Hi, I'd like you to start on our next classroom product: a small robot car for teaching ROS 2. It has four mecanum wheels, a closed body, a lidar that sees all round and a camera looking ahead. Colleges and clubs buy it ready built from dealers, who must be able to change a battery or a wheel at the counter without opening the body. We expect 2,000 a year. Dealers need their third of the list price, so it can't cost us more than about 180 dollars to build, computer included.

It lives in a storage box 270 long, 200 wide and 170 mm deep, and should weigh no more than 1.6 kg. It runs on dry indoor floors at 0.5 m/s in any direction, with 10 mm free under the belly for taped-down cables. Plan on two hours from a 7.4 V battery at 16 W average. It must charge within six hours, with the computer running, from our stock 15 V, 3 A adapter (5.5 x 2.1 mm plug). The computer is the Horizon X3 Pi: 85 x 56 mm, holes on 58 x 49 mm, 5 V at 3 A, with its ports reachable from behind. The lens should sit at least 100 mm up, nothing on the car may block the lidar, and both must stay steady while driving. Students lean on things: allow 100 N down on the lidar or the front of the body, 50 N from behind against whatever carries the sensors, and 50 N from a thumb on the power switch.

We're a small plastics moulder with an electronics bench. The tooling budget stretches to one moving side core in the whole car, and two people do all the assembly.

**Design reasoning**

**What a classroom does to the car**

The car's own weight is a small load. At the 1.6 kg limit each wheel carries 3.9 N. A hand on the front is the hard case. I put the axles 150 mm apart, with the front one under the hood. When 100 N just ahead of it is about to lift the rear wheels, the front pair carries everything: (100 + 15.7)/2 = 58 N each. That figure sizes the wheels and drives.

Pushing 50 N against the head, 53 mm above the deck, gives 2.65 N m at the foot of whatever holds the head.

**Wheel size and four drives**

The wheel is 60 mm across. With 25 mm gearmotors the gearbox's underside is then 17.5 mm up, just above a 2 mm floor whose belly is at 15 mm. The hatch screw's head leaves 13.3 mm free. A 48 mm wheel would bring the belly to 9 mm and miss the target. An 80 mm wheel would need a third more torque for the same push.

To accelerate 1.6 kg at 1 m/s², with 15% of its weight lost in rolling, takes 4 N, or 0.030 N m per wheel. The brushed 20:1 motor is rated at 0.041 N m, stalls at 0.086 N m and runs free at 467 rpm. On a straight line between those points it can turn at 304 rpm under this load, or 0.96 m/s. At 6 V, with the pack nearly empty, it still gives about 0.68 m/s straight ahead. A 34:1 gearing would do for that, with 0.52 m/s at 6 V. But on a diagonal two wheels need 0.71 m/s at the rim and carry the same load alone, which would leave them about 0.61 m/s even at 7.4 V.

Each motor is 50 mm long, so two lie back to back on an axle with 3 mm between them. A short brass coupling carries the wheel on the motor's own shaft. A separate axle with its own bearings would unload the gearbox, but adds eight bearings and their housings, and the cost aim rules that out. The price is an overhang. The contact point wanders about 8 mm outboard as the rollers change over, and the 4 mm shaft then sees 58 x 29.3/5.2 = 327 MPa where its flat begins.

The motors hang on 3 mm aluminium 5052 brackets. Seats moulded into the tray would need sideways holes, and so side cores.

**Rollers without nuts**

Each wheel has nine rollers at 45 degrees between two nylon flanges. A TPU tread is moulded over a nylon core, which turns on a 2 mm hardened steel pin. Screws and nuts would mean 36 nuts per car for two assemblers. A plain pin is pressed through the inner flange, where its knurl bites, into a blind hole in the outer one. With 58 N in mid-span it sees 58 x 25/4/0.785 = 462 MPa, below the 640 MPa yield of 23MnB4 hardened to class 8.8. A worn roller means a new wheel, which a dealer can fit with one M4 screw under the hub cap.

**Two hours in the belly**

Two hours at 16 W is 32 Wh. Two 18650 cells in series hold about 19 Wh, so I use four: 7.4 V x 5.2 Ah = 38.5 Wh, or 2.4 h. Lying flat, the pack is 68 x 74 x 19 mm and fits low between the axles. It drops out through a belly hatch with one screw, its plug beside it.

The controller lies above the pack. The computer stands over the rear motors on 20 mm standoffs with its USB and network ports at the tail. Air enters through belly slots and leaves through vents in the tail's roof.

**Lifting the lidar over the camera**

The low layout puts the lidar on the 63 mm deck. Its drum would then sweep from 89 to 112 mm, and an 18 mm lens barrel at the required 100 mm would stand in its view. So a hollow neck carries a head with the camera in front and the lidar above it. The lens axis is at 117 mm, the barrel's top at 126, the cover's top at 132.7 and the drum's top at 150.

The neck bolts to the deck with four screws. Under the 50 N push the rear pair takes about 52 N each. Four crossed ribs under the 2.5 mm deck carry the moment to its screws and flanks, at roughly 25 MPa in the two long ribs.

The controller caps the wheels at 225 rpm, just the 0.71 m/s at the rim that a diagonal needs, so rollers meet the floor at no more than 225/60 x 9 = 34 Hz. I estimate the head's lowest frequencies at 50 to 62 Hz, still to be tested. Without the cap, the motors' 467 rpm would take the rollers through that range, up to 70 Hz.

**A body that opens in the middle**

An ABS tray carries everything: battery bay, screw towers and seats for drives and boards. A metal plate would need all of these added. One long lid would save two polished tools, but the whole top would have to come off at each repair. I split it into nose, deck and tail shells, so that four screws release the deck with the head and give access to most of the controller's plugs; those at its front edge lie under the nose. The nose and tail need only two screws each, because hooks hold their inner edges under the deck.

The hood's rear edge is free, so three cross ribs carry a hand's load to the flanks. I estimate 23 MPa there, to be tested.

**Seventeen moulds and one side core**

At 2,000 a year moulding pays, and it is the shop's own trade. Eleven pieces are ABS; the four handed flanges and the roller core are PA6, and the tread is TPU. The single side core goes to the lens hole in the head cover. Elsewhere the shapes avoid one:
- The axle openings are notches open at the bottom.
- The rear ports are in a separate panel, moulded flat.
- The skewed pin holes are drilled in a jig.

Brackets are stamped, couplings turned from brass hexagon bar, and pins cold-formed from wire.

**Boards and leads**

One controller holds the motor bridges, encoder inputs, 5 V converter and charger, which avoids buying and wiring separate modules. A small link board on the computer's first ten header pins gives keyed sockets for the serial lead and the fan. The charger supplies 1.5 A and ends by a 4.4 h timer. Meanwhile the adapter feeds the computer's converter, and with only the computer on that the total is at most 2.1 A of the adapter's 3 A. With every 5 V load at its limit, and 90% efficiency, it is (4.3 x 5 + 1.5 x 8.4)/(0.9 x 15) = 2.5 A.

The lidar lead and camera ribbon run down the neck and hang 140 mm out of the deck, so the top can lie beside the car while plugged in. Motor leads pass 1.6 mm under the hood ribs.

**Building and servicing**

Standoffs, drives, port panel, computer and controller go into the tray from above. The nose and tail shells follow, then the finished head on its deck, the battery and the wheels. In each wheel the flange screws are tightened last, after the pins have lined up the flanges.

**Check against the brief**

- Box: met, 236 x 178 x 150 mm in 270 x 200 x 170 mm.
- Mass: met by estimate, 1.35 kg of 1.6 kg.
- Speed: met straight ahead by calculation, 0.68 m/s at 6 V for the 0.5 m/s asked; diagonal and sideways running to be tested. On a diagonal two wheels need 0.71 m/s at the rim. At steady speed, with only the rolling loss to overcome, they can reach 467 x 6/7.4 x (1 - 0.025/0.070) = 243 rpm at 6 V, or 0.76 m/s, close enough to need a diagonal run on a nearly empty pack.
- Clearance: met, 13.3 mm for 10 mm.
- Running time: met by calculation, 2.4 h for 2 h.
- Charging: ends by 4.4 h with the computer fed; a full charge in that time is to be tested.
- Computer: hole pattern met; supply met, as computer, lidar, fan and 3.3 V regulator draw at most 3 + 0.4 + 0.1 + 0.8 = 4.3 A of the converter's 5 A; ports missed in part. USB and network open to the rear, but the HDMI socket is on the board's side, inside the body. A short extension lead must bring it to the port panel, where its place has to be worked out.
- Lens height and lidar view: met, 117 mm where 100 mm is the least, with 17.3 mm of drum above the cover.
- Steadiness: to be tested; the head's lowest estimate, 50 Hz, lies nearly half above the rollers' 34 Hz, which the speed cap holds even with a full pack at 8.4 V.
- 100 N on lidar or hood: missed on the hood, the rest to be tested. The bracket feet are 3 mm thick, because at 2.5 mm they would reach about 225 MPa at their outer screw holes if clamping is ignored, which is above the alloy's yield of 193 MPa. At 3 mm they reach 225 x (2.5/3)² = 156 MPa. The shaft and the lidar's bearing also need proof: their makers must confirm 58 N at the wheel, with 327 MPa in the shaft, and 100 N on the drum. Ahead of the front axle a hand tips the car instead: at the hood's front edge, 27.3 mm ahead, about 13.2 x 75/27.3 = 36 N is enough. The front axle must move 27.3 mm forward, under that edge; the car grows to about 253 mm, still inside the box, and the nose has to be reshaped round the motors, falling away too steeply ahead of the axle for a hand to lean there.
- 50 N on the head: strength to be tested, with the figures above and the car held down. Standing free with its wheels blocked, it tips forward at about 13.2 x 75/116 = 8.5 N, and the moved axle adds only a few newtons. Whether it must stay upright is a question for the client, open until answered.
- 50 N on the switch: met by calculation; the panel bears on tray ribs on both sides and stays under 15 MPa, where ABS yields at about 40 MPa.
- Counter service: met, one screw for the battery and one for a wheel.
- Side cores: met, one.
- Cost: not costed. Brushed motors, pressed pins, a single controller and simple moulds serve it; seventeen moulds work against it. Parts, labour and the moulds' share must be priced against the 180 dollars before any tool is ordered.
- Assembly by two people: not shown; 2,000 cars a year are 1,000 each, so a trial build has to be timed.

There is no suspension, so an uneven floor can unload a wheel and spoil sideways driving; the sideways runs must include such a floor, and if a wheel loses grip there, one axle needs a pivot. There are no seals, and the power switch is the only stop.

I haven't yet drawn the moved axle or the HDMI lead into the model that follows. The axle holds up its release; the lead holds up only the port panel's mould.

design.py (build123d, millimetres) builds the pieces and their assembly, and ends with product, the parts list, where each made piece names the folder of its shop programs. Its other words: bodies: what moves as one, the first standing still; joins: how the copies of a body hold; joints: a tree, each at 0 in the pose drawn; rolls: how it runs on the floor; cables: drawn only; order: each copy with the way it comes from, and how far; show: about six seconds of the product at work; along: threaded on before the wire is fixed; yearly: how many are made in a year; spec: the ratings, loads, sizes and flows of such a product; drives: what moves each axis. Part 1 of 3:

FILE: design.py
"""Enclosed mecanum robot car with a lidar and camera head. The nose points to -y, the left side to +x."""
import functools
import math

from build123d import *


# Mouldings in general
WALL, RIB, DECK_T = 2, 1.2, 2.5  # the deck, which carries the head, is thicker
DRAFT = 1
LEAN = math.tan(math.radians(DRAFT))
SHUT_OFF = math.tan(math.radians(3.5))  # the lean of edges where a mould's halves meet
PLAY = 0.2
EDGE_R, BLEND_R = 1, 1.6
UP = (Align.CENTER, Align.CENTER, Align.MIN)
DOWN = (Align.CENTER, Align.CENTER, Align.MAX)

# Axes
WHEEL_R = 30
WHEELBASE = 150
TRACK = 153.6
LIDAR_Y = -8.5
LENS_Z = 117

# Body: stations along y, heights and half widths
NOSE_Y, FRONT_SEAM_Y, REAR_SEAM_Y, TAIL_Y = -114.8, -45, 46, 118
SILL_Z, CHIN_Z, DECK_Z = 21, 33, 63
NOSE_X, WAIST_X, FLANK_X, TAIL_X = 57.8, 62.4, 63.8, 58.4
BELLY_Z, BELLY_X = 15, 52.5
BELLY_FRONT, BELLY_REAR, TAIL_SILL_Y = (43, -89), (43, 91), 110
LAND = 1  # the tray's rim lies this far above its creases
SKIRT_Z, OVERRUN = 10, 6  # the outer forms run on past the tray's rim and past the seams
BROW = (49, NOSE_Y + 0.5, 63)
HOOD_FRONT, HOOD_REAR = (49.5, -102.3, 70.2), (55.6, -61.4, 72.8)
CHEEK_Y, CHEEK_Z = -104.6, 60.5
CHIN, JOWL_Y = (50.5, -106.8, SILL_Z), -97
DECK_FRONT, CREASE_FRONT, FLANK_FRONT_Z = (52, 65.8), (60, 57.8), 49
DECK_LEVEL_Y, DECK_MIDDLE_X = -22, 53
DECK_REAR_X, CREASE_REAR, FLANK_REAR_Z = 49.5, (60.5, 54), 29
STEP_FOOT_Y, STEP_TOP_Y = 54, 57
BOOT_FRONT, BOOT_CREASE_Z = (53.8, 70.5), 61
BOOT_REAR, TAIL_CREASE_Z = (49, 68.8), 60.3
BOOT_EDGE, TAIL_TOP_Z = (102.5, 69.3), 65
TONGUE_X, TONGUE_Y, TONGUE_Z = 33.5, 55.8, 65.5
RECESS_FRONT, RECESS_REAR, RECESS_Z = (51.3, 62.5), (48.6, 98.5), 68
VENT_X, VENT_YS, VENT_SIZE = 23, (80.3, 91.3), (25, 6)
DECK_SLOT_Y, DECK_SLOT = 20.5, (48, 1.6)
BUZZER_HOLE = (-27, -25)
AXLE_NOTCH_R = 7.5
GATE_YS = (FRONT_SEAM_Y - 6, FRONT_SEAM_Y + 6, REAR_SEAM_Y + 6)  # the shells' gates, under the right sill

# Screw towers and bosses
TOWER_R, TOWER_BORE_R, TOWER_Z, NOSE_TOWER_Z, SOCKET = 4.7, 3.2, 52, 55, 1
BOSS_R, PILOT_D, CLEAR_D, PIN_DRAFT = 3, 2.35, 3.3, 0.6
PIN_LEAN = math.tan(math.radians(PIN_DRAFT))
SMALL_BOSS_R, SMALL_PILOT_D, SMALL_CLEAR_D = 2.4, 1.75, 2.5
M3_INSERT_D, M25_INSERT_D, INSERT_L = 4, 3.5, 4


def pairs(*spots):
    return [(side * x, y) for x, y in spots for side in (1, -1)]


NOSE_SCREWS, DECK_SCREWS, TAIL_SCREWS = pairs((19, -94)), pairs((49, -39), (49, 34)), pairs((50, 105.5))
NOSE_HOOKS, TAIL_HOOKS, HOOK_L = (-30, 0, 30), (-42, 42), 3.5
DECK_RIB, DECK_RIB_X, DECK_RIB_Z, REAR_RIB_Y, REAR_RIB_Z = 1.5, 18.3, 54.5, 28, 52.5  # the frame under the neck
HOOD_RIB_YS, HOOD_RIB_Z = (-50, -56, -62), 60.5  # under the hood's rear slope, above the motors' leads

# Gearmotor, bracket and coupling, about the shaft (z), from the gearbox's face
MOTOR_X = 51.5
GEARBOX, MOTOR_CAN, ENCODER_L, ENCODER_PLUG_R, MOTOR_BOSS = (25, 21), (24.4, 20), 9, 18, (7, 2.5)
MOTOR_SCREW_X, SHAFT_D, SHAFT_L, SHAFT_FLAT, FLAT_L = 8.5, 4, 12, 1.5, 8
BRACKET_T, BEND_R, BRACKET_X, BRACKET_TOP, BRACKET_CORNER_R = 3, 3, 23, 10, 2
BRACKET_TAB, FOOT_IN, FOOT_L = (12.3, -8), 14.5, 23
FOOT_HOLE_X, FOOT_HOLES, RELIEF_Y, RELIEF_R, MOTOR_PILOT_D = 18.5, (9, 18), 2, 1, 7.2
FOOT_Z, BEAM_Z = WHEEL_R - BEND_R - BRACKET_T, 22.5
COUPLING_L, COUPLING_D, HEX_AF, HEX_L, SET_SCREW_Z = 18, 11, 12, 7, 3.8
HEX_CORNER = 7
BORE_L, M4_CORE_D, M4_L, COUPLING_CHAMFER = 8, 3.3, 8, 0.4

# Battery bay and hatch
BATTERY, BAY_Y, PAD, PAD_R = (68, 74, 19), -11, (30, 30, 3), 4
PLUG_WAY, PACK_PLUG_AT, PACK_SOCKET_L, LEAD_SLOT = 7.5, (38.7, -16), 12, (6, 14)  # beside the pack: room for fingers and its plug
FLOOR_Z = BELLY_Z + WALL
BAY_ROOF_Z = FLOOR_Z + BATTERY[2] + 2
HATCH_X, HATCH_FRONT, HATCH_REAR, HATCH_SLIDE, HATCH_RIB, RIB_LEAD_IN = 43, -50, 36, 3, (1.5, 56, 4), (0.5, 2)
HATCH_SCREW, TAB_X, TAB_W, TAB_PLAY, TAB_RAMP = (0, 32), 15, 9, 0.25, (1, 0.6)
PACK_PLAY, HATCH_RIB_PLAY = 0.3, 0.6  # each side of the pack: to the bay's ribs and to the hatch's
CENTRING_RIBS, CENTRING_ANGLE = ((1, 22), (-1, 22), (-1, -22)), 25  # side, and place from the bay's middle; the pack's lead takes the fourth place

# Boards and ports
BOARD_Z, BOARD_T = 45, 1.6
CONTROLLER_X, CONTROLLER_YS, CONTROLLER_HOLES, CONTROLLER_R = 42, (-49, 35), pairs((31, -31), (31, 31)), 3  # about the bay's middle; its tall sockets stand ahead of the deck's ribs
MOTOR_SOCKET, REAR_SOCKET_Y, THERMISTOR_SOCKET = (38, 9), 31, (-15, -44)  # on the controller
PH_PITCH, PH_PLUG_TOP, PH_GRIP, PH_SIDE, XH_PLUG_L, MOUTH_H = 2, 7.2, 1.5, (6.25, 2.85), 2, 3.5  # JST PH (side entry: from pins to mouth, and the mouth's height) and XH
XT30, XT30_PLUG_L, XT30_NOSE_L, XT30_PITCH, PACK_PLUG_W = (10.2, 5.2), 8, 4.5, 5, 14  # AMASS XT30, and XT30(2+2) with two signal pins
CHARGE_SOCKET_X, BATTERY_SOCKET_X, SWITCH_SOCKET_X = -24, -3, 16.5  # at its front edge
SUPPLY_SOCKET_X, LIDAR_SOCKET_X, SERIAL_SOCKET_X = -18, 0, 13  # at its rear edge
COMPUTER, COMPUTER_Y, COMPUTER_HOLES = (56, 85), 72, pairs((24.5, -39), (24.5, 19))  # the Raspberry Pi pattern, 58 x 49; its rear standoffs clear the motors by 1.2
HEADER, RIBBON_SOCKET, USB_C, RADIO = (-24.5, -10, (5, 51, 2.5)), (0, -38, (20, 4, 4)), (24.5, -28, (7, 9, 3.2)), (13, -32, (10, 10, 1.5))  # x, y, size on the computer
HEADER_PITCH, HEADER_PIN, HEADER_WAYS, HEADER_SOCKET_H, HEADER_TAIL = 2.54, (0.64, 6), 5, 7.1, 2.6  # 2 x 20 square pins; a 2 x 5 socket on pins 1 to 10
LINK_XS, LINK_YS, LINK_T, LINK_LIFT, LINK_R, LINK_STUD = (-14.5, 4), (-3.3, 20), 1, 10, 1.5, 6  # the link board, about its screw
LINK_SERIAL_Y, LINK_FAN_Y, COMPUTER_HOLE_D = 7, 15.5, 2.7
RIBBON_END, UFL_AT, UFL = (16, 0.3, 5, 3), (13, -29), (2, 1.2, 2.8, 2.4)  # the flat cable's stiffened end and its depth in the socket; U.FL socket and plug
SUPPLY_PLUG, USB_C_TONGUE = (9, 12, 6), (8.25, 2.4, 6.2)  # USB Type-C plug
STANDOFF_L, CHIP_Y, CHIP_H, SINK, FAN, FAN_PITCH = 20, 2, 1.5, (28, 8), (25, 7), 20
PORTS = [(17.8, 16, 13.5), (-1, 13.2, 7), (-19, 13.2, 15.2)]  # x, width, height: RJ45, USB-A, double USB-A
PANEL_Y, PANEL_T, PANEL_X, PANEL_Z, PORT_NOTCH = 113.2, 2, 49, (33.5, 63.3), (47, 62.6)
PANEL_RIB_X, PANEL_STOP_X, PANEL_RIB_Z = 29.6, 47.5, 58  # ribs on each side of the switch and of the socket
FIELD_X, FIELD_Z, FIELD_RISE, FIELD_WALL = 29.8, (42, 61.4), 1.6, 1.5  # the panel steps out round the computer's edge
GUARD_Y, GUARD_L, BEZEL = 121, (24, 16), (21, 15, 2)  # a rib on each side of the rocker, which stands 0.7 below them
SWITCH_AT, SWITCH_CUT, SWITCH_L, JACK_AT, JACK_D, JACK_L = (37.5, 48), (12.7, 19), 17.1, (-37.5, 48), 8, 13
ANTENNA, ANTENNA_AT = (10, 36, 0.3), (42.5, 80.5)

# Neck
NECK_Y, NECK_W, NECK_L = -4.7, 51, 39.5
NECK_FOOT, NECK_FLARE = 4.5, 2.5
NECK_WAIST_Z, NECK_FLARE_Z = (72.5, 81), 85
NECK_WAY, NECK_SPIGOT = (20, 8), 1.5
NECK_SCREWS = pairs((14.5, NECK_Y - 8.5), (14.5, NECK_Y + 8.5))

# Head
HEAD_Z, BAND_Z, HEAD_TOP_Z = 95, 116, 132.7
FACE_Y, FACE_X, FACE_CHIN_Z, JAW_Y = -73.6, 18.8, 98.3, -35
BAND_R, LEDGE = 46.6, 2.3
HUMP_FRONT, HUMP_REAR, HUMP_CHAMFER = (47.5, 14.5), (23.5, 65.5), 8
HUMP_RIM_Z = HEAD_Z + HUMP_CHAMFER + LAND / 2
FACE_SEAM = (FACE_Y + 3, FACE_CHIN_Z + 2.2)  # the cover takes in the face
DRUM_D, DRUM_TOP_Z, DRUM_HOLE_D = 73.5, 150, 76
HEAD_SCREWS, HEAD_TOWER_Z = pairs((21.5, -46), (14.5, 58)), 117  # at the deck shell's ends, so that a driver passes
LIDAR_Z, LIDAR_FEET, LIDAR_MOTOR_Y = 101, pairs((24, -26), (16, 42)), 54
LENS_FRONT_Y, LENS_D, LENS_THREAD_D, LENS_PITCH = -92, 18, 12, 0.5  # M12 x 0.5 board lens
BARREL_L, LENS_L, RING_L, RING_HEAD_L, RING_CHAMFER = 12, 28, 8, 4.6, 0.3
COLLAR_D, COLLAR_PLAY = 14.5, 0.5
CAMERA_Y, CAMERA, CAMERA_HOLES, HOLDER_L = -61, (25, 24), pairs((10.5, -10), (10.5, 10)), 10
CARRIER_GAP, CARRIER_X, CARRIER_Z, GUIDE_Z = 4, 16, (103.5, 130.2), 112
CARRIER_Y = CAMERA_Y + BOARD_T + CARRIER_GAP
CARRIER_FOOT, FOOT_SCREW, GUSSET_H = (7.6, 8), (11.4, 4.5), 14  # each foot's width and length; its screw, from the middle and behind the plate

# Wheel, about z, with its outer face up; the first roller lies on +x
ROLLERS, ROLLER_ANGLE = 9, 45
ROLLER_R, ROLLER_L, TREAD_L, TREAD_END_R = 5.7, 24.6, 24.2, 4.1
PITCH_R = WHEEL_R - ROLLER_R
CORE_D, CORE_BORE, PIN_D, PIN_L, PIN_HOLE_D, PIN_DEPTH = 5.4, 2.2, 2, 29.5, 1.95, 2.1
LUG_SEAT, LUG_T, LUG_R, KNURL_L = 12.5, 3.2, 2.5, 2.3
FLANGE_H, RECESS_R, DRUM_R = 12.2, 16.5, 18.2
TOOTH = [(20.9, 5.3, 1), (25.6, 6.4, 2), (27.4, 9.8, 2.6), (25.1, 13.7, 2.5), (19.4, 14.2, 3)]  # x, y, corner radius
PLEAT = [(19.6, 14.2, 9), (14.8, 9.6, 12.3), (12.5, 17.2, 12.3)]
CAP_R, CAP_Z, CAP_T, CAP_HOLE_D, NOTCH_ANGLE = 15.7, 7.2, 1.8, 3, 14
LEG_W, LEG_T, LEG_L, BARB, BARB_ANGLE, LEG_R = 4, 1.2, 2.4, 0.55, 40, 15.5  # the barb's back slopes, so that the cap pries off
NOTCH_OFF, NOTCH_UNDER = 22, 1  # each notch lies so many degrees from a leg, and reaches under the cap
HUB_ANGLE, SPIGOT_END = NOTCH_ANGLE - NOTCH_OFF, 0.1 - WALL
SEAT_T, SPIGOT_D, SPIGOT_FLAT, SOCKET_H, WHEEL_SCREW_R, SPRUE_R, HUB_HOLE_D = 2.3, 11, 4.4, 8.5, 11.8, 10, 4.4
WHEELS = {"front left": (1, -1, -22), "front right": (-1, -1, -18), "rear left": (1, 1, 2), "rear right": (-1, 1, 2)}  # side, end, turn


# ---- Helpers
def facet(a, b, c, inside):
    """The plane through three corners, looking away from a point inside."""
    a, b, c = Vector(a), Vector(b), Vector(c)
    normal = (b - a).cross(c - a).normalized()
    return Plane(a, z_dir=normal if normal.dot(a - Vector(inside)) > 0 else -normal)


def across(a, b, inside):
    """The facet that runs across the car through two (y, z) corners."""
    return facet((0, *a), (1, *a), (0, *b), inside)


def both(plane):
    """A facet and its twin on the other side."""
    o, n = plane.origin, plane.z_dir
    return [plane, Plane((-o.X, o.Y, o.Z), z_dir=(-n.X, n.Y, n.Z))]


def trim(facets, inset=0):
    for plane in facets:
        split(bisect_by=plane.offset(-inset), keep=Keep.BOTTOM)


def between(a, b, share):
    return tuple(u + (v - u) * share for u, v in zip(a, b))


def posts(spots, radius, tip, root, draft=DRAFT):
    """Drafted round posts or cores, of that radius at the height tip, growing toward root."""
    big = radius + abs(root - tip) * math.tan(math.radians(draft))
    with BuildPart() as made, Locations([(x, y, min(tip, root)) for x, y in spots]):
        ends = (big, radius) if tip > root else (radius, big)
        Cone(*ends, abs(root - tip), align=UP) if draft else Cylinder(radius, abs(root - tip), align=UP)
    return made.part


def holes(spots, d, z0, z1):
    return posts(spots, d / 2, z0, z1, 0)


def pilots(spots, d, mouth, end):
    """Cored holes for thread-forming screws and inserts, d wide at the mouth."""
    return posts(spots, d / 2 - abs(end - mouth) * PIN_LEAN, end, mouth, PIN_DRAFT)


def blocks(spots, size, tip, root, radius=0, draft=DRAFT):
    """Drafted ribs, pads or pockets, of that size at the height tip, growing toward root."""
    grow = abs(root - tip) * math.tan(math.radians(draft))
    with BuildPart() as made:
        for x, y in spots:
            for z, more in ((tip, 0), (root, grow)):
                with BuildSketch(Plane((x, y, z))):
                    w, l = size[0] + 2 * more, size[1] + 2 * more
                    RectangleRounded(w, l, radius + more) if radius else Rectangle(w, l)
            loft(ruled=True)
    return made.part


def web(plane, tip, root, *corners):
    """A rib that lies in an upright plane, through corners in it: tip thick at its free edge and root at its root, each as (z, thickness)."""
    (z0, t0), (z1, t1) = tip, root
    with BuildPart() as made:
        with BuildSketch(plane):
            Polygon(*corners, align=None)
        extrude(amount=t1, both=True)
        for way in (1, -1):
            foot = Vector(plane.origin.X, plane.origin.Y, z0) + plane.z_dir * way * t0 / 2
            trim([Plane(foot, z_dir=plane.z_dir * way - Vector(0, 0, (t1 - t0) / 2 / (z1 - z0)))])
    return made.part


def turned(*profile):
    """A body of revolution about z through (radius, z) corners."""
    with BuildPart() as made:
        with BuildSketch(Plane.XZ):
            Polygon(*profile, align=None)
        revolve(axis=Axis.Z)
    return made.part


# ---- Outer forms; with an inset, the rooms inside them
def side_x(y):
    """Half width at the sill."""
    if y <= FRONT_SEAM_Y:
        return WAIST_X + (NOSE_X - WAIST_X) * (FRONT_SEAM_Y - y) / (FRONT_SEAM_Y - NOSE_Y)
    return WAIST_X + (TAIL_X - WAIST_X) * max(y - REAR_SEAM_Y, 0) / (TAIL_Y - REAR_SEAM_Y)


def on_side(x, z):
    """The point at height z of a drafted side that is x wide at the sill."""
    return x - LEAN * (z - SILL_Z), z


def section(y, corners, radii, inset):
    """A cross-section of the body from its left corners, top down: moved in by inset, rounded and mirrored."""
    run = [Vector(0, corners[0][1]), *map(Vector, corners)]
    normals = [Vector((b - a).Y, -(b - a).X).normalized() for a, b in zip(run, run[1:])]
    moved = [p + (m + n) * inset / (1 + m.dot(n)) for p, m, n in zip(run[1:], normals, normals[1:])]
    moved.append(run[-1] - Vector(inset, 0))
    with BuildSketch(Plane.XZ.offset(-y)) as sketch:
        Polygon(*[(-p.X, p.Y) for p in moved], *[(p.X, p.Y) for p in moved[::-1]], align=None)
        for p, radius in zip(moved, radii if not inset else ()):
            fillet([v for v in sketch.vertices() if abs(abs(v.X) - p.X) + abs(v.Y - p.Y) < 1e-4], radius)
    return sketch.sketch


def run_on(a, b):
    """The row OVERRUN beyond row b, on the lines from row a; a row is (y, corners)."""
    share = 1 + OVERRUN / abs(b[0] - a[0])
    return a[0] + (b[0] - a[0]) * share, [between(p, q, share) for p, q in zip(a[1], b[1])]


WAIST_ROW = [CREASE_FRONT, on_side(WAIST_X, FLANK_FRONT_Z), on_side(WAIST_X, SKIRT_Z)]


@functools.cache
def nose_form(inset=0):
    inside = (0, -80, 40)
    hood = [between(HOOD_FRONT, HOOD_REAR, (y - HOOD_FRONT[1]) / (HOOD_REAR[1] - HOOD_FRONT[1]))[::2] for y in (NOSE_Y, FRONT_SEAM_Y)]
    first = (NOSE_Y, [hood[0], (NOSE_X - 0.9, CHEEK_Z + 0.5), on_side(NOSE_X, CHEEK_Z - 4), on_side(NOSE_X, SKIRT_Z)])
    last = (FRONT_SEAM_Y, [hood[1], *WAIST_ROW])
    sections = [section(*row, (EDGE_R, 2), inset) for row in (run_on(last, first), run_on(first, last))]
    cheek = (on_side(side_x(CHEEK_Y), CHEEK_Z)[0], CHEEK_Y, CHEEK_Z)
    deck, crease = (DECK_FRONT[0], FRONT_SEAM_Y, DECK_FRONT[1]), (CREASE_FRONT[0], FRONT_SEAM_Y, CREASE_FRONT[1] + 1.5)
    facets = [across(BROW[1:], (NOSE_Y, CHIN_Z), inside), across(BROW[1:], HOOD_FRONT[1:], inside), across(HOOD_REAR[1:], deck[1:], inside),
              *both(facet(BROW, (BROW[0], NOSE_Y, CHIN_Z), cheek, inside)), *both(facet(BROW, HOOD_FRONT, cheek, inside)),
              *both(facet(HOOD_REAR, deck, crease, inside))]
    with BuildPart() as form:
        loft(sections, ruled=True)
        trim(facets, inset)
        if not inset:  # blends round the face, and down the cheeks
            fillet([e for e in form.edges() if e.bounding_box().min.Y < BROW[1] + 0.1 and e.center().Z > SILL_Z], BLEND_R)
            fillet([e for e in form.edges() if abs(e.center().Y - CHEEK_Y) < 0.5 and abs(e.center().X) > BROW[0] and SILL_Z < e.center().Z < CHEEK_Z - 5], BLEND_R)
    return form.part


@functools.cache
def deck_form(inset=0):
    share = (DECK_LEVEL_Y - FRONT_SEAM_Y) / (REAR_SEAM_Y - FRONT_SEAM_Y)
    front = (FRONT_SEAM_Y, [DECK_FRONT, *WAIST_ROW])
    rear = (REAR_SEAM_Y, [(DECK_REAR_X, DECK_Z), CREASE_REAR, on_side(FLANK_X, FLANK_REAR_Z), on_side(FLANK_X, SKIRT_Z)])
    middle = (DECK_LEVEL_Y, [(DECK_MIDDLE_X, DECK_Z), *(between(a, b, share) for a, b in zip(WAIST_ROW, rear[1][1:]))])
    sections = [section(*row, (EDGE_R, 3), inset) for row in (run_on(middle, front), middle, run_on(middle, rear))]
    with BuildPart() as form:
        loft(sections, ruled=True)
    return form.part


@functools.cache
def tail_form(inset=0):
    inside, low = (0, 80, 40), (DECK_REAR_X, DECK_Z)
    rows = [(REAR_SEAM_Y - OVERRUN, low, CREASE_REAR[1] - 1), (STEP_FOOT_Y + 1.4 * inset, low, CREASE_REAR[1] - 1),
            (STEP_TOP_Y + 1.4 * inset, BOOT_FRONT, BOOT_CREASE_Z), (TAIL_Y + 1, BOOT_REAR, TAIL_CREASE_Z)]
    sill = lambda y: between((WAIST_X,), (TAIL_X,), (y - REAR_SEAM_Y) / (TAIL_Y - REAR_SEAM_Y))[0]
    sections = [section(y, (top, on_side(sill(y), z), on_side(sill(y), SKIRT_Z)), (EDGE_R, 2), inset) for y, top, z in rows]
    facets = [across((TAIL_Y, CHIN_Z), (TAIL_Y - LEAN * (TAIL_TOP_Z - CHIN_Z), TAIL_TOP_Z), inside), across(BOOT_EDGE, (TAIL_Y, TAIL_TOP_Z), inside),
              *both(facet((BOOT_REAR[0] + 1, *BOOT_EDGE), (PANEL_X - 2, TAIL_Y, TAIL_TOP_Z), (TAIL_X - 1, TAIL_Y, TAIL_CREASE_Z), inside))]
    with BuildPart() as form:
        loft(sections, ruled=True)
        trim(facets, inset)
        if not inset:
            fillet([e for e in form.edges() if e.center().Y > BOOT_EDGE[0] and e.center().Z > SILL_Z and e.length > 5], EDGE_R)
    return form.part


@functools.cache
def tray_form(inset=0):
    inside = (0, 0, 40)
    at_sill = lambda y, z=SILL_Z: (side_x(y), y, z)
    brow, cheek, jowl = (BROW[0], NOSE_Y, CHIN_Z), at_sill(CHEEK_Y, CHIN_Z), at_sill(JOWL_Y)
    upright = lambda a, b: facet(a, b, (a[0], a[1], a[2] + 1), inside)
    facets = [across(brow[1:], CHIN[1:], inside), across(CHIN[1:], (BELLY_FRONT[1], BELLY_Z), inside),
              across((TAIL_Y, CHIN_Z), (TAIL_SILL_Y, SILL_Z), inside), across((TAIL_SILL_Y, SILL_Z), (BELLY_REAR[1], BELLY_Z), inside)]
    for plane in (upright(brow, cheek), upright(jowl, at_sill(FRONT_SEAM_Y)), upright(at_sill(REAR_SEAM_Y), at_sill(TAIL_Y)),
                  facet(brow, cheek, CHIN, inside), facet(cheek, jowl, CHIN, inside), facet(CHIN, jowl, (*BELLY_FRONT, BELLY_Z), inside),
                  facet(jowl, at_sill(FRONT_SEAM_Y), (BELLY_X, -WHEELBASE / 2, BELLY_Z), inside),
                  facet(at_sill(FRONT_SEAM_Y), at_sill(REAR_SEAM_Y), (BELLY_X, 0, BELLY_Z), inside),
                  facet(at_sill(REAR_SEAM_Y), at_sill(TAIL_SILL_Y), (BELLY_X, WHEELBASE / 2, BELLY_Z), inside)):
        facets += both(plane)
    with BuildPart() as form:
        with Locations((0, (NOSE_Y + TAIL_Y) / 2, BELLY_Z + inset)):
            Box(2 * (WAIST_X - inset), TAIL_Y - NOSE_Y - 2 * inset, DECK_Z, align=UP)
        trim(facets, inset)
    return form.part


def below(*line):
    """All that lies below a line of (y, z) corners, right across the car."""
    far = 200
    with BuildPart() as under:
        with BuildSketch(Plane.YZ):
            Polygon((-far, line[0][1]), (-far, -40), (far, -40), (far, line[-1][1]), *line[::-1], align=None)
        extrude(amount=far, both=True)
    return under.part


@functools.cache
def under_rim(lift=0):
    """Below the tray's rim, which drops from the chins to the sills."""
    high, low = CHIN_Z + LAND + lift, SILL_Z + LAND + lift
    return below((CHEEK_Y + LAND + lift, high), (JOWL_Y + LAND + lift, low), (TAIL_SILL_Y - 3 - lift, low), (TAIL_Y - 3 - lift, high))


def seam(y, way):
    """The plane of a seam, looking toward the deck shell (way 1) or away from it (way -1); the deck shell overhangs."""
    out = math.copysign(1, y)
    return Plane((0, y, TOWER_Z), z_dir=(0, -out * way, SHUT_OFF * way))


@functools.cache
def neck_form(inset=0):
    rows = [(DECK_Z + inset, -NECK_FOOT + 0.7 * inset / 2), (NECK_WAIST_Z[0] + inset / 4, -0.2), (NECK_WAIST_Z[1] + inset / 4, 0),
            (NECK_FLARE_Z + inset / 4, NECK_FLARE), (HEAD_Z + inset, NECK_FLARE + 0.2 + LEAN * inset)]
    with BuildPart() as form:
        for z, grow in rows:
            with BuildSketch(Plane((0, NECK_Y, z))):
                RectangleRounded(NECK_W + 2 * (grow - inset), NECK_L + 2 * (grow - inset), max(2.5 - inset, 0.8))
        loft(ruled=True)
    return form.part


def band_plan(z, radius, inset):
    """The head's plan: the face, two tangents and the band round the drum."""
    x, y = FACE_X, FACE_Y - LIDAR_Y
    way = math.atan2(y, x) + math.acos(radius / math.hypot(x, y))
    r = radius - inset
    corner = ((r - (y + inset) * math.sin(way)) / math.cos(way), y + inset)
    touch = (r * math.cos(way), r * math.sin(way))
    with BuildSketch(Plane((0, LIDAR_Y, z))) as plan:
        with BuildLine():
            Polyline((-touch[0], touch[1]), (-corner[0], corner[1]), corner, touch)
            ThreePointArc(touch, (0, r), (-touch[0], touch[1]))
        make_face()
        fillet(plan.vertices().group_by(Axis.Y)[0], max(2.2 - inset, 0.8))
    return plan.sketch


@functools.cache
def head_form(way, inset=0):
    """The cover (way 1) or the base (way -1), running on past the split between them."""
    end, radius, past = (HEAD_TOP_Z, BAND_R, HEAD_Z - inset) if way > 0 else (HEAD_Z, BAND_R - LEDGE, BAND_Z + 4 + inset)
    plans = [band_plan(z, radius, inset + LEAN * way * (z - BAND_Z)) for z in (past, end - way * inset)]
    (x0, y0), (x1, y1), edge, inside = HUMP_FRONT, HUMP_REAR, end - way * HUMP_CHAMFER, (0, 30, BAND_Z)
    wide, lean = HEAD_Z + HUMP_CHAMFER, LEAN * (edge - HEAD_Z - HUMP_CHAMFER)
    slope = lambda a, b: facet((*a, wide), (*b, wide), (a[0] - 10 * LEAN, a[1], wide + 10 * way), inside)
    facets = [across((y0, wide), (y0 + 10 * LEAN, wide + 10 * way), inside), across((y1, wide), (y1 - 10 * LEAN, wide + 10 * way), inside),
              *both(facet((x0 - lean, y0, edge), (x1 - lean, y1, edge), (x0 - HUMP_CHAMFER, y0, end), inside)), *both(slope(HUMP_FRONT, HUMP_REAR))]
    with BuildPart() as hump:
        with BuildSketch(Plane((0, (y0 + y1) / 2, past))):
            Rectangle(3 * x0, 2 * (y1 - y0))
        extrude(amount=end - way * inset - past)
        trim(facets, inset)
        if not inset and way > 0:
            fillet([e for e in hump.edges() if e.center().Z > past + 1], EDGE_R)
    with BuildPart() as band:
        loft(plans, ruled=True)
        if not inset and way > 0:
            fillet(band.edges().group_by(Axis.Z)[-1], BLEND_R)
        if way < 0:
            trim([across((JAW_Y, HEAD_Z), (FACE_Y, FACE_CHIN_Z), inside)], inset)
        if not inset and way < 0:
            fillet([e for e in band.edges() if e.bounding_box().max.Z < FACE_SEAM[1] and (e.center() - Vector(0, JAW_Y, HEAD_Z)).length > 1], BLEND_R)
    return band.part + hump.part


@functools.cache
def under_split(lift=0):
    """Below the head's split, which follows the band's ledge and drops at the face and at the hump."""
    y, z = FACE_SEAM
    return below((y - lift, z), (y - lift + 0.8, BAND_Z), (HUMP_FRONT[1] - 1.4 + lift, BAND_Z), (HUMP_FRONT[1] - 0.7 + lift, HUMP_RIM_Z))


def roller_plane(s=0, hand=1):
    """Square to a wheel's first roller, s along it; x points away from the wheel's axis."""
    tilt = math.radians(ROLLER_ANGLE)
    return Plane((PITCH_R, 0, 0), x_dir=(1, 0, 0), z_dir=(0, hand * math.sin(tilt), math.cos(tilt))).offset(s)


@functools.cache
def roller_rooms():
    """The nine pockets that the rollers turn in, open outward and toward the other flange."""
    with BuildPart() as room:
        for s, radius in ((-20, ROLLER_R + 0.9), (0, ROLLER_R + 0.6), (6, ROLLER_R + 0.25), (LUG_SEAT, ROLLER_R - 0.85)):
            with BuildSketch(roller_plane(s)):
                with BuildLine():
                    RadiusArc((-radius, 0), (0, -radius), -radius)
                    Polyline((0, -radius), (22, -radius), (22, 24), (-radius - 0.8, 24), (-radius, 0))
                make_face()
        loft(ruled=True)
    drum = posts([(0, 0)], DRUM_R, -2, FLANGE_H)
    with BuildPart() as root:
        with Locations((24, 9, -1)):
            Box(24, 22, FLANGE_H - 1.6, align=UP)
        trim([roller_plane(LUG_SEAT), across((-2, -1), (5.5, 9.6), (20, 10, 0))])
        add(drum, mode=Mode.SUBTRACT)
    pocket = room.part + root.part
    return [pocket.rotate(Axis.Z, k * 360 / ROLLERS) for k in range(ROLLERS)]


def star_outline(z):
    """The flange's outline at height z, drawn in by the draft."""
    inset, ring = LEAN * z, [Vector(x, y).rotate(Axis.Z, k * 360 / ROLLERS) for k in range(ROLLERS) for x, y, _ in TOOTH]
    corners = []
    for k, p in enumerate(ring):
        m, n = (Vector(-d.Y, d.X).normalized() for d in (p - ring[k - 1], ring[(k + 1) % len(ring)] - p))
        corners.append((p + (m + n) * inset / (1 + m.dot(n)), TOOTH[k % len(TOOTH)][2] - math.copysign(inset, m.cross(n).Z)))
    with BuildSketch(Plane.XY.offset(z)) as outline:
        with BuildLine():
            FilletPolyline(*[p for p, _ in corners], radius=[r for _, r in corners], close=True)
        make_face()
    return outline.sketch


@functools.cache
def star_form():
    """A right-hand flange, solid: a star of nine lugs, each with a round boss for its pin, and pleats between them."""
    with BuildPart() as pleat:
        with Locations((22, 14, 0)):
            Box(26, 26, FLANGE_H + 1, align=UP)
        trim([roller_plane(LUG_SEAT + LUG_T).reverse(), facet(*PLEAT, (20, 14, 30))])
        add((roller_plane(LUG_SEAT) * holes([(0, 0)], 2 * LUG_R, -1, LUG_T)).rotate(Axis.Z, 360 / ROLLERS), mode=Mode.SUBTRACT)
    outlines, rooms = [star_outline(0), star_outline(FLANGE_H)], roller_rooms()
    with BuildPart() as star:
        loft(outlines, ruled=True)
        add(rooms, mode=Mode.SUBTRACT)
        with PolarLocations(0, ROLLERS):
            add(pleat.part, mode=Mode.SUBTRACT)
    return star.part


# ---- Body
FOOT_SCREWS = [(side * (MOTOR_X - back), end * WHEELBASE / 2 + way * FOOT_HOLE_X) for side, end, _ in WHEELS.values() for way in (1, -1) for back in FOOT_HOLES]
STANDOFFS = [(x, COMPUTER_Y + y) for x, y in COMPUTER_HOLES]
CONTROLLER_SCREWS = [(x, BAY_Y + y) for x, y in CONTROLLER_HOLES]
SHELL_SCREWS = [(x, y, NOSE_TOWER_Z) for x, y in NOSE_SCREWS] + [(x, y, TOWER_Z) for x, y in DECK_SCREWS + TAIL_SCREWS]
BAY = (BATTERY[0] + 2 * PLUG_WAY, BATTERY[1] + 0.6)
TAB_SLOT = (TAB_W + 2, 8)


def tower_bores(spots, seat, grow=0):
    """The hollows through which screws reach the tops of their towers from below."""
    return posts(spots, TOWER_BORE_R + grow, seat - WALL + grow, seat - 42)


def add_towers(spots, seat, within):
    """Hollow screw towers, each with a socket that locates the boss above it."""
    add(posts(spots, TOWER_R, seat + SOCKET, seat - 41) & within)
    add([tower_bores(spots, seat), posts(spots, BOSS_R + PLAY, seat, seat + 2 * SOCKET, 10), holes(spots, CLEAR_D, seat - 3, seat + 1)], mode=Mode.SUBTRACT)


def add_bosses(spots, seat, within, room):
    """Bosses that hang from a shell down to the towers, cored up to the wall."""
    add(posts(spots, BOSS_R, seat, seat + 25, PIN_DRAFT) & within)
    add(pilots(spots, PILOT_D, seat, seat + 25) & room, mode=Mode.SUBTRACT)


def bay_room(grow=0):
    return blocks([(0, BAY_Y)], (BAY[0] + 2 * grow, BAY[1] + 2 * grow), BAY_ROOF_Z + grow, BELLY_Z - 1, 1 + grow)


def hatch_recess(grow=0):
    length = HATCH_REAR + HATCH_SLIDE - HATCH_FRONT
    return blocks([(0, HATCH_FRONT + length / 2)], (2 * (HATCH_X + PLAY + grow), length + 2 * (PLAY + grow)), FLOOR_Z + grow, BELLY_Z - 1, 2 + grow)


def tab_slots():
    """Ways for the hatch's tabs, each with a ramp up to its seat, and for the battery's lead, through the bay's front wall."""
    front, top, seat, lip = BAY_Y - BAY[1] / 2, BAY_ROOF_Z + WALL + 1, FLOOR_Z - TAB_PLAY, HATCH_FRONT - PLAY
    ramp = below((lip - TAB_RAMP[0], seat), (lip, seat - TAB_RAMP[1]))
    return (blocks(pairs((TAB_X, front - TAB_SLOT[1] / 2 + 0.8)), TAB_SLOT, seat - TAB_RAMP[1] - 0.1, top, draft=3) - ramp
            + blocks([(PACK_PLUG_AT[0] - 1, front + 3)], LEAD_SLOT, WHEEL_R - 1, top, 1, draft=3))


def centring_ribs():
    """Ribs on the bay's side walls; their slopes lead the pack to the middle."""
    x, wall, low, high = BATTERY[0] / 2 + PACK_PLAY, BAY[0] / 2 + 0.5, FLOOR_Z + 0.5, BAY_ROOF_Z + 0.5
    knee = low + (wall - x) / math.tan(math.radians(CENTRING_ANGLE))
    corners = ((wall, low), (wall + 0.5, low), (wall + 0.5, high), (x - LEAN * (high - knee), high), (x, knee))
    return [web(Plane((0, BAY_Y + y, 0), x_dir=(side, 0, 0), z_dir=(0, -side, 0)), (low, RIB - PLAY), (high, RIB + 1.5 * PLAY), *corners) for side, y in CENTRING_RIBS]


def gate_pockets():
    """Room in the tray's rim for the stubs of the shells' gates."""
    return blocks([(-WAIST_X, y) for y in GATE_YS], (8, 7), SILL_Z + LAND - 0.5, SILL_Z + LAND + 1, draft=20)


@functools.cache
def make_tray():
    within, room = tray_form(WALL / 2), tray_form(WALL)
    with BuildPart() as lip:
        add(within)
        with Locations([(0, y, 0) for y in (-WHEELBASE / 2, WHEELBASE / 2)]):
            Box(200, 2.4 * AXLE_NOTCH_R, 200, mode=Mode.SUBTRACT)
    with BuildPart() as rails:
        stations = (JOWL_Y + 4, FRONT_SEAM_Y, REAR_SEAM_Y, TAIL_SILL_Y - 13)
        for side in (1, -1):
            for z, more in ((BELLY_Z, 0.2), (SILL_Z + LAND + 3, 0)):
                with BuildSketch(Plane.XY.offset(z)):
                    outer = [(side * (side_x(y) - WALL - 2 * PLAY + more), y) for y in stations]
                    inner = [(side * (side_x(y) - WALL - 2 * PLAY - RIB - more), y) for y in stations]
                    Polygon(*(outer + inner[::-1])[::side], align=None)
            loft(ruled=True)
    with BuildPart() as tray:
        add(tray_form() & under_rim())
        add([room, gate_pockets()], mode=Mode.SUBTRACT)
        add(rails.part & lip.part)
        # battery bay, with a frame that the hatch lies against
        add([bay_room(WALL) & within, hatch_recess(WALL) & within])
        add(posts([HATCH_SCREW], M3_INSERT_D / 2 + WALL, FLOOR_Z + INSERT_L + 3, FLOOR_Z))
        # seats of the brackets, the computer and the controller
        add(posts(FOOT_SCREWS, M3_INSERT_D / 2 + 1.7, FOOT_Z, BELLY_Z) & within)
        add(posts(STANDOFFS, M25_INSERT_D / 2 + 1.5, BOARD_Z - STANDOFF_L, BELLY_Z) & within)
        add(posts(CONTROLLER_SCREWS, SMALL_BOSS_R, BOARD_Z, BAY_ROOF_Z + 1))
        # beams through the brackets' seats, ribs beside the bay, and the ribs behind and under the port panel
        add(blocks([(0, y) for y in sorted({y for _, y in FOOT_SCREWS})], (2 * (MOTOR_X - min(FOOT_HOLES)), RIB), BEAM_Z, BELLY_Z) & within)
        add(blocks(pairs((48, 0)), (22, RIB), SILL_Z + 2, BELLY_Z) & within)
        add([blocks(pairs((x, PANEL_Y - PLAY - length / 2)), (RIB, length), PANEL_RIB_Z, BELLY_Z, draft=PIN_DRAFT) & within for x, length in ((PANEL_RIB_X, 12), (PANEL_STOP_X, 5))])
        add(blocks(pairs((PANEL_RIB_X, PANEL_Y)), (RIB, 6), PANEL_Z[0], BELLY_Z, draft=PIN_DRAFT) & within)
        # webs to the bay from the front towers and from the front standoffs' bosses
        add(blocks(pairs((BAY[0] / 2 + WALL + 1, DECK_SCREWS[0][1])), (3, 5.5), BAY_ROOF_Z + WALL, BELLY_Z) & within)
        add(blocks([(x, y - 3.7) for x, y in STANDOFFS[:2]], (4.5, 2.6), BOARD_Z - STANDOFF_L - 1, BELLY_Z) & within)
        add_towers(NOSE_SCREWS, NOSE_TOWER_Z, within)
        add_towers(DECK_SCREWS + TAIL_SCREWS, TOWER_Z, within)
        add([bay_room(), hatch_recess(), tab_slots()], mode=Mode.SUBTRACT)
        add(centring_ribs())
        add([pilots(FOOT_SCREWS, M3_INSERT_D, FOOT_Z, BELLY_Z) & room, pilots(STANDOFFS, M25_INSERT_D, BOARD_Z - STANDOFF_L, BELLY_Z) & room,
             pilots([HATCH_SCREW], M3_INSERT_D, FLOOR_Z, FLOOR_Z + INSERT_L + 1.2), pilots(CONTROLLER_SCREWS, SMALL_PILOT_D, BOARD_Z, BAY_ROOF_Z + WALL - 0.5)], mode=Mode.SUBTRACT)
        # air inlets under the computer
        add(blocks([(x, 48) for x in range(-25, 26, 5)], (2.4, 11), BELLY_Z - 1, FLOOR_Z + 1, 1), mode=Mode.SUBTRACT)
    return tray.part


def axle_notches(y):
    """Openings for the couplings, open toward the tray."""
    with BuildPart() as notches:
        with BuildSketch(Plane.YZ), Locations((y, WHEEL_R)):
            Circle(AXLE_NOTCH_R)
            Polygon((AXLE_NOTCH_R - 0.01, 0.4), (0.01 - AXLE_NOTCH_R, 0.4), (-AXLE_NOTCH_R - 1, -20), (AXLE_NOTCH_R + 1, -20), align=None)
        extrude(amount=TRACK, both=True)
    return notches.part


def hooks(xs, y, top):
    """Ribs that reach past a seam, under the deck shell."""
    out = math.copysign(1, y)
    return blocks([(x, y + out * (4 - HOOK_L) / 2) for x in xs], (RIB + 0.2, 4 + HOOK_L), top - 3, top), blocks([(x, y + out * 3.5) for x in xs], (RIB + 0.2, 8), top - 3, top + 12)


CEILING_Z = DECK_Z - DECK_T
NOSE_HOOK_Z, TAIL_HOOK_Z = DECK_FRONT[1] - DECK_T - 0.7, CEILING_Z - PLAY


def hood_ribs():
    """Ribs across the car carry the hood's open rear edge to the flanks."""
    top = HOOD_REAR[2]
    tip = RIB - 2 * (top - WALL - HOOD_RIB_Z) * PIN_LEAN
    return blocks([(0, y) for y in HOOD_RIB_YS], (2 * WAIST_X, tip), HOOD_RIB_Z, top, draft=PIN_DRAFT)


@functools.cache
def make_nose_shell():
    toes, roots = hooks(NOSE_HOOKS, FRONT_SEAM_Y, NOSE_HOOK_Z)
    with BuildPart() as shell:
        add(nose_form())
        add([nose_form(WALL), under_rim(PLAY), axle_notches(-WHEELBASE / 2)], mode=Mode.SUBTRACT)
        add(roots & nose_form(WALL / 2))
        add(hood_ribs() & nose_form(WALL / 2))
        trim([seam(FRONT_SEAM_Y, 1)], PLAY / 2)
        add(toes)
        add_bosses(NOSE_SCREWS, NOSE_TOWER_Z, nose_form(WALL / 2), nose_form(WALL))
    return shell.part


def neck_way(z0, z1, grow=0):
    return blocks([(0, NECK_Y)], (NECK_WAY[0] + 2 * grow, NECK_WAY[1] + 2 * grow), z0, z1, 2 + grow)


def deck_ribs():
    """Two ribs along the neck's foot and two across the car carry the head to the screws and the flanks."""
    (boss_x, front), top = DECK_SCREWS[0], DECK_FRONT[1]
    rib = lambda spots, width, length, z: blocks(spots, (width, length), z, top, draft=PIN_DRAFT)
    tip = DECK_RIB - 2 * (CEILING_Z - REAR_RIB_Z) * PIN_LEAN
    return [rib(pairs((DECK_RIB_X, (front + REAR_RIB_Y) / 2)), tip, REAR_RIB_Y - front, DECK_RIB_Z),
            rib([(0, front)], 2 * boss_x, tip, DECK_RIB_Z), rib([(0, REAR_RIB_Y)], 2 * FLANK_X, tip, REAR_RIB_Z)]


@functools.cache
def make_deck_shell():
    rise = (TONGUE_Z - DECK_Z) * (STEP_TOP_Y - STEP_FOOT_Y) / (BOOT_FRONT[1] - DECK_Z)
    with BuildPart() as shell:
        add(deck_form())
        add([Pos(0, 0, WALL - DECK_T) * deck_form(WALL), under_rim(PLAY)], mode=Mode.SUBTRACT)
        trim([seam(FRONT_SEAM_Y, -1), seam(REAR_SEAM_Y, -1)], PLAY / 2)
        with BuildSketch(Plane.YZ):
            Polygon((REAR_SEAM_Y - 1, CEILING_Z), (TONGUE_Y, CEILING_Z), (TONGUE_Y, TONGUE_Z), (STEP_FOOT_Y + rise, TONGUE_Z), (STEP_FOOT_Y, DECK_Z), (REAR_SEAM_Y - 1, DECK_Z), align=None)
        extrude(amount=TONGUE_X, both=True)
        add([rib & deck_form(WALL / 2) for rib in deck_ribs()])
        add_bosses(DECK_SCREWS, TOWER_Z, deck_form(WALL / 2), deck_form(WALL))
        # holes under the neck
        add([holes(NECK_SCREWS, CLEAR_D, CEILING_Z - 1, DECK_Z + 1), neck_way(CEILING_Z - 1, DECK_Z + 1, RIB + PLAY)], mode=Mode.SUBTRACT)
        add([blocks([(0, DECK_SLOT_Y)], DECK_SLOT, CEILING_Z - 1, DECK_Z + 1, 0.5), posts([BUZZER_HOLE], 1.3, CEILING_Z - 1, DECK_Z + 2)], mode=Mode.SUBTRACT)
    return shell.part


def boot_recess(grow=0):
    (x0, y0), (x1, y1) = RECESS_FRONT, RECESS_REAR
    with BuildPart() as recess:
        for z, more in ((RECESS_Z - grow, grow), (RECESS_Z + 5, grow + 0.3)):
            with BuildSketch(Plane.XY.offset(z)) as plan:
                Polygon((-x0 - more, y0 - more), (x0 + more, y0 - more), (x1 + more, y1 + more), (-x1 - more, y1 + more), align=None)
                fillet(plan.vertices(), 0.6 + more)
        loft(ruled=True)
    return recess.part


def port_notch():
    return blocks([(0, TAIL_Y)], (2 * PORT_NOTCH[0], 10), PORT_NOTCH[1], SILL_Z, draft=3)


@functools.cache
def make_tail_shell():
    toes, roots = hooks(TAIL_HOOKS, REAR_SEAM_Y, TAIL_HOOK_Z)
    with BuildPart() as shell:
        add(tail_form())
        add([tail_form(WALL), under_rim(PLAY), axle_notches(WHEELBASE / 2), port_notch()], mode=Mode.SUBTRACT)
        add(roots & tail_form(WALL / 2))
        trim([seam(REAR_SEAM_Y, 1)], PLAY / 2)
        add(toes)
        add(boot_recess(WALL) & tail_form(WALL / 2))
        add_bosses(TAIL_SCREWS, TOWER_Z, tail_form(WALL / 2), tail_form(WALL))
        vents = blocks(pairs(*[(VENT_X, y) for y in VENT_YS]), VENT_SIZE, RECESS_Z - WALL - 1, RECESS_Z + 1, 0.5)
        notch = blocks([(0, REAR_SEAM_Y)], (2 * (TONGUE_X + PLAY), 2 * (TONGUE_Y + PLAY - REAR_SEAM_Y)), DECK_Z - 4, DECK_Z + 10)
        add([boot_recess(), vents, notch], mode=Mode.SUBTRACT)
    return shell.part


def field(inset=0):
    """The part of the port panel that steps out; with an inset, the room behind it."""
    size = (2 * (FIELD_X - inset), FIELD_Z[1] - FIELD_Z[0] - 2 * inset)
    return blocks([(0, sum(FIELD_Z) / 2)], size, FIELD_RISE + (0 if inset else PANEL_T), -0.5 if inset else 0.5, 1, 3 if inset else DRAFT)


@functools.cache
def make_port_panel():
    """Lies as seen from behind, outer face up: x across the car, y its height."""
    with BuildPart() as panel:
        add(blocks([(0, sum(PANEL_Z) / 2)], (2 * PANEL_X - 0.1, PANEL_Z[1] - PANEL_Z[0] - 0.06), PANEL_T, 0, 2))
        add(field())
        add(field(FIELD_WALL), mode=Mode.SUBTRACT)
        # guards, which take a knock from behind before the rocker does
        (foot, crest), z, top = (length / 2 for length in GUARD_L), SWITCH_AT[1], GUARD_Y - PANEL_Y
        for way in (1, -1):
            guard = Plane((-SWITCH_AT[0] + way * (BEZEL[1] / 2 + PLAY + 0.7), z, 0), x_dir=(0, 1, 0), z_dir=(1, 0, 0))
            add(web(guard, (top, RIB), (PANEL_T, RIB + PLAY), (-foot, 1), (foot, 1), (crest, top), (-crest, top)))
        # pads, which bear on the tray's ribs where the draft takes these away
        with BuildSketch(*[Plane.YZ.offset(side * x) for x in (PANEL_RIB_X, PANEL_STOP_X) for side in (1, -1)]):
            Polygon((PANEL_RIB_Z - PLAY / PIN_LEAN, 0), (PANEL_RIB_Z, -PLAY), (PANEL_RIB_Z, 0), align=None)
        extrude(amount=RIB / 2, both=True)
        add(blocks(pairs((PANEL_RIB_X - RIB - 0.5, PANEL_Z[0] + 5.5)), (RIB, 6), -2, 0))
        with BuildSketch():
            for x, width, height in PORTS:
                with Locations((-x, BOARD_Z + BOARD_T + height / 2)):
                    Rectangle(width + 0.6, height + 0.6)
            with Locations((-SWITCH_AT[0], SWITCH_AT[1])):
                Rectangle(*SWITCH_CUT)  # KCD1 rocker switch cut-out
            with Locations((-JACK_AT[0], JACK_AT[1])):
                Circle(JACK_D / 2 + 0.15)
        extrude(amount=PANEL_T + FIELD_RISE, mode=Mode.SUBTRACT)
    return panel.part


@functools.cache
def make_battery_hatch():
    with BuildPart() as hatch:
        add(blocks([(0, (HATCH_FRONT + HATCH_REAR) / 2)], (2 * HATCH_X - 0.1, HATCH_REAR - HATCH_FRONT - 0.1), BELLY_Z, FLOOR_Z, 2))
        add(blocks(pairs((TAB_X, HATCH_FRONT)), (TAB_W, 2 * HATCH_SLIDE - 1), FLOOR_Z + 1.5, FLOOR_Z, 0.5))
        # two ribs stiffen it and keep the pack's underside in the middle; their inner faces slope, to lead it in
        x, top, (wide, high) = BATTERY[0] / 2 + HATCH_RIB_PLAY, FLOOR_Z + HATCH_RIB[2], RIB_LEAD_IN
        add(blocks(pairs((x + HATCH_RIB[0] / 2, BAY_Y)), HATCH_RIB[:2], top, FLOOR_Z, draft=PIN_DRAFT))
        with BuildSketch(Plane.XZ.offset(-BAY_Y)):
            Polygon((wide / 2 - x, top - 1.5 * high), (x - wide / 2, top - 1.5 * high), (x + wide, top), (-x - wide, top), align=None)
        extrude(amount=HATCH_RIB[1], both=True, mode=Mode.SUBTRACT)
        add(holes([HATCH_SCREW], CLEAR_D, BELLY_Z, FLOOR_Z), mode=Mode.SUBTRACT)
        add(blocks([(0, BAY_Y + y) for y in (-8, -4, 0, 4, 8)], (24, 1.4), BELLY_Z + 0.4, BELLY_Z - 0.1, 0.5, 10), mode=Mode.SUBTRACT)
    return hatch.part


def make_battery_pad():
    """Soft polyurethane foam, drawn free; squeezed by a third, it presses on the pack with about 9 N."""
    with BuildPart() as pad:
        with BuildSketch():
            RectangleRounded(*PAD[:2], PAD_R)
        extrude(amount=PAD[2])
    return pad.part


def make_controller():
    front, rear = CONTROLLER_YS
    with BuildPart() as board:
        with BuildSketch():
            with Locations((0, (front + rear) / 2)):
                RectangleRounded(2 * CONTROLLER_X, rear - front, CONTROLLER_R)
            with Locations(CONTROLLER_HOLES):
                Circle(SMALL_CLEAR_D / 2, mode=Mode.SUBTRACT)
        extrude(amount=BOARD_T)
    return board.part

LINK_SOCKET_Y = HEADER[1] - COMPUTER_HOLES[0][1] - (20 - HEADER_WAYS) * HEADER_PITCH / 2


def make_link_board():
    """Sits face down on the header's first ten pins and gives keyed sockets to the serial lead and the fan. Its screw goes in only if it sits right."""
    with BuildPart() as board:
        with BuildSketch():
            with Locations((sum(LINK_XS) / 2, sum(LINK_YS) / 2)):
                RectangleRounded(LINK_XS[1] - LINK_XS[0], LINK_YS[1] - LINK_YS[0], LINK_R)
            Circle(COMPUTER_HOLE_D / 2, mode=Mode.SUBTRACT)
            with Locations((0, LINK_SOCKET_Y)), GridLocations(HEADER_PITCH, HEADER_PITCH, 2, HEADER_WAYS):
                Circle(0.5, mode=Mode.SUBTRACT)
        extrude(amount=LINK_T)
    return board.part


# ---- Neck and head
@functools.cache
def make_neck():
    with BuildPart() as neck:
        add(neck_form())
        add(neck_form(WALL), mode=Mode.SUBTRACT)
        # spigot, cable way and bosses
        add(neck_way(DECK_Z - NECK_SPIGOT, DECK_Z, RIB))
        add(posts(NECK_SCREWS, BOSS_R, HEAD_Z, DECK_Z + 1, PIN_DRAFT))
        add(blocks([(math.copysign(abs(x) + 8, x), y) for x, y in NECK_SCREWS], (12, RIB - 0.2), NECK_WAIST_Z[1], DECK_Z, draft=PIN_DRAFT) & neck_form(WALL / 2))
        add([neck_way(DECK_Z - NECK_SPIGOT - 1, DECK_Z + WALL + 1), *(pilots(NECK_SCREWS, PILOT_D, z, (DECK_Z + HEAD_Z) / 2) for z in (DECK_Z, HEAD_Z))], mode=Mode.SUBTRACT)
    return neck.part


LIDAR_SCREWS = [(x, LIDAR_Y + y) for x, y in LIDAR_FEET]
CARRIER_SCREWS = pairs((FOOT_SCREW[0], CARRIER_Y + WALL + FOOT_SCREW[1]))


@functools.cache
def make_head_base():
    within, floor = head_form(-1, WALL / 2), HEAD_Z + WALL
    mouth = lambda inset: (NECK_W + 2 * (NECK_FLARE - inset), NECK_L + 2 * (NECK_FLARE - inset))
    with BuildPart() as seats:  # they slope with the draft of the carrier's feet, so that the camera looks level
        add(blocks([(x, y - 1) for x, y in CARRIER_SCREWS], (RIB, 2 * (FOOT_SCREW[1] + 1)), CARRIER_Z[0] + 1, HEAD_Z, draft=PIN_DRAFT))
        add(posts(CARRIER_SCREWS, SMALL_BOSS_R, CARRIER_Z[0] + 1, HEAD_Z))
        trim([Plane((0, CARRIER_Y, CARRIER_Z[0]), z_dir=(0, -PIN_LEAN, 1))])
    with BuildPart() as base:
        add(head_form(-1) & under_split())
        add(head_form(-1, WALL), mode=Mode.SUBTRACT)
        # spigot into the neck, guides and seats of the camera's carrier, and screw towers
        add(blocks([(0, NECK_Y)], mouth(WALL + 0.05), HEAD_Z - NECK_SPIGOT, HEAD_Z, 1.5) - blocks([(0, NECK_Y)], mouth(WALL + RIB + 0.05), HEAD_Z, HEAD_Z - 2, 0.6))
        add(blocks(pairs((CARRIER_X - 0.2, CARRIER_Y + WALL / 2)), (3.4, WALL + 3.2), GUIDE_Z, HEAD_Z, 0.5) & within)
        add(blocks([(0, CARRIER_Y + WALL * 1.5)], (2 * CARRIER_X + PLAY, 3 * WALL + PLAY), CARRIER_Z[0], GUIDE_Z + 1, draft=0.6), mode=Mode.SUBTRACT)
        add(seats.part & within)
        add(pilots(CARRIER_SCREWS, SMALL_PILOT_D, CARRIER_Z[0] + PLAY, CARRIER_Z[0] - 5.5), mode=Mode.SUBTRACT)
        add(blocks([(x, y + TOWER_R) for x, y in HEAD_SCREWS[2:]], (5, 3), HUMP_RIM_Z, HEAD_Z) & within)
        add_towers(HEAD_SCREWS, HEAD_TOWER_Z, within)
        add(posts(LIDAR_SCREWS, TOWER_R, LIDAR_Z, HEAD_Z) & within)
        (front_x, front_y), (rear_x, rear_y) = LIDAR_SCREWS[::2]  # two ribs carry the lidar's seats to the neck
        add(blocks(pairs(((front_x + rear_x) / 2, (front_y + rear_y) / 2)), (RIB - 0.1, rear_y - front_y), LIDAR_Z + 3, floor - 0.5, draft=PIN_DRAFT))
        add(blocks([(NECK_W / 2 + NECK_FLARE - 0.5, NECK_Y)], (2.6, 5), HEAD_Z + 0.7, HEAD_Z - 0.1, draft=10), mode=Mode.SUBTRACT)  # room for the stub of the neck's gate
        add([tower_bores(LIDAR_SCREWS, LIDAR_Z, 0), holes(LIDAR_SCREWS, 2.9, HEAD_Z, LIDAR_Z), holes(NECK_SCREWS, CLEAR_D, HEAD_Z, floor),
             neck_way(HEAD_Z - 1, floor + 1, WALL)], mode=Mode.SUBTRACT)
    return base.part


def lens_hole(y0, y1):
    with BuildPart() as hole:
        with BuildSketch(Plane.XZ.offset(-y1)), Locations((0, LENS_Z)):
            Circle(COLLAR_D / 2 + COLLAR_PLAY)
        extrude(amount=y1 - y0, taper=-DRAFT)
    return hole.part


@functools.cache
def make_head_cover():
    with BuildPart() as cover:
        add(head_form(1))
        add([head_form(1, WALL), under_split(PLAY / 2)], mode=Mode.SUBTRACT)
        add([posts([(0, LIDAR_Y)], DRUM_HOLE_D / 2, HEAD_TOP_Z - WALL - 0.5, HEAD_TOP_Z + 1), lens_hole(FACE_Y - 1, FACE_Y + WALL + 1)], mode=Mode.SUBTRACT)
        add_bosses(HEAD_SCREWS, HEAD_TOWER_Z, head_form(1, WALL / 2), head_form(1, WALL))
    return cover.part


def make_lock_ring():
    """From its seat (z = 0) forward. Its collar passes through the cover and jams on the lens's holder, which locks the focus."""
    c, bore, collar, r, shoulder = RING_CHAMFER, LENS_THREAD_D / 2, COLLAR_D / 2, LENS_D / 2, RING_L - RING_HEAD_L
    return turned((bore, 0), (collar - c, 0), (collar, c), (collar, shoulder), (r - c, shoulder), (r, shoulder + c), (r, RING_L - c), (r - c, RING_L), (bore, RING_L))


@functools.cache
def make_camera_carrier():
    """Lies with its bosses up, about the lens's axis. Behind it two forked feet, each with a gusset, are screwed down on the head's base."""
    low, high = (z - LENS_Z for z in CARRIER_Z)
    (width, length), (screw_x, screw_back) = CARRIER_FOOT, FOOT_SCREW
    toe = -WALL - length
    with BuildPart() as carrier:
        add(blocks([(0, (low + high) / 2)], (2 * CARRIER_X - 0.07, high - low - 0.07), -WALL, 0, 1))
        add(posts(CAMERA_HOLES, SMALL_BOSS_R, CARRIER_GAP, 0))
        add(blocks(pairs((CARRIER_X - 0.4 - width / 2, low)), (width, 2 * WALL - 0.1), toe, -1, draft=PIN_DRAFT))
        for side in (1, -1):
            gusset = Plane((side * (CARRIER_X - 1.5), low, 0), x_dir=(0, 1, 0), z_dir=(1, 0, 0))
            add(web(gusset, (toe, RIB - 0.1), (-WALL, RIB + 0.1), (1, -1), (1, toe), (WALL, toe), (GUSSET_H, -WALL), (GUSSET_H, -1)))
        trim([Plane((0, low, 0), z_dir=(0, -1, -PIN_LEAN))])
        with BuildSketch(Plane.XZ.offset(-low)), Locations(pairs((screw_x, -WALL - screw_back))):
            r = SMALL_CLEAR_D / 2
            Circle(r)
            Polygon((-r, 0), (-r - LEAN * length, -length), (r + LEAN * length, -length), (r, 0), align=None)
        extrude(amount=-WALL - 0.5, mode=Mode.SUBTRACT)
        add([holes(CAMERA_HOLES, SMALL_PILOT_D, -WALL, CARRIER_GAP), blocks([(0, -2)], (19, 8), -WALL - 1, 1, 1.5)], mode=Mode.SUBTRACT)
    return carrier.part
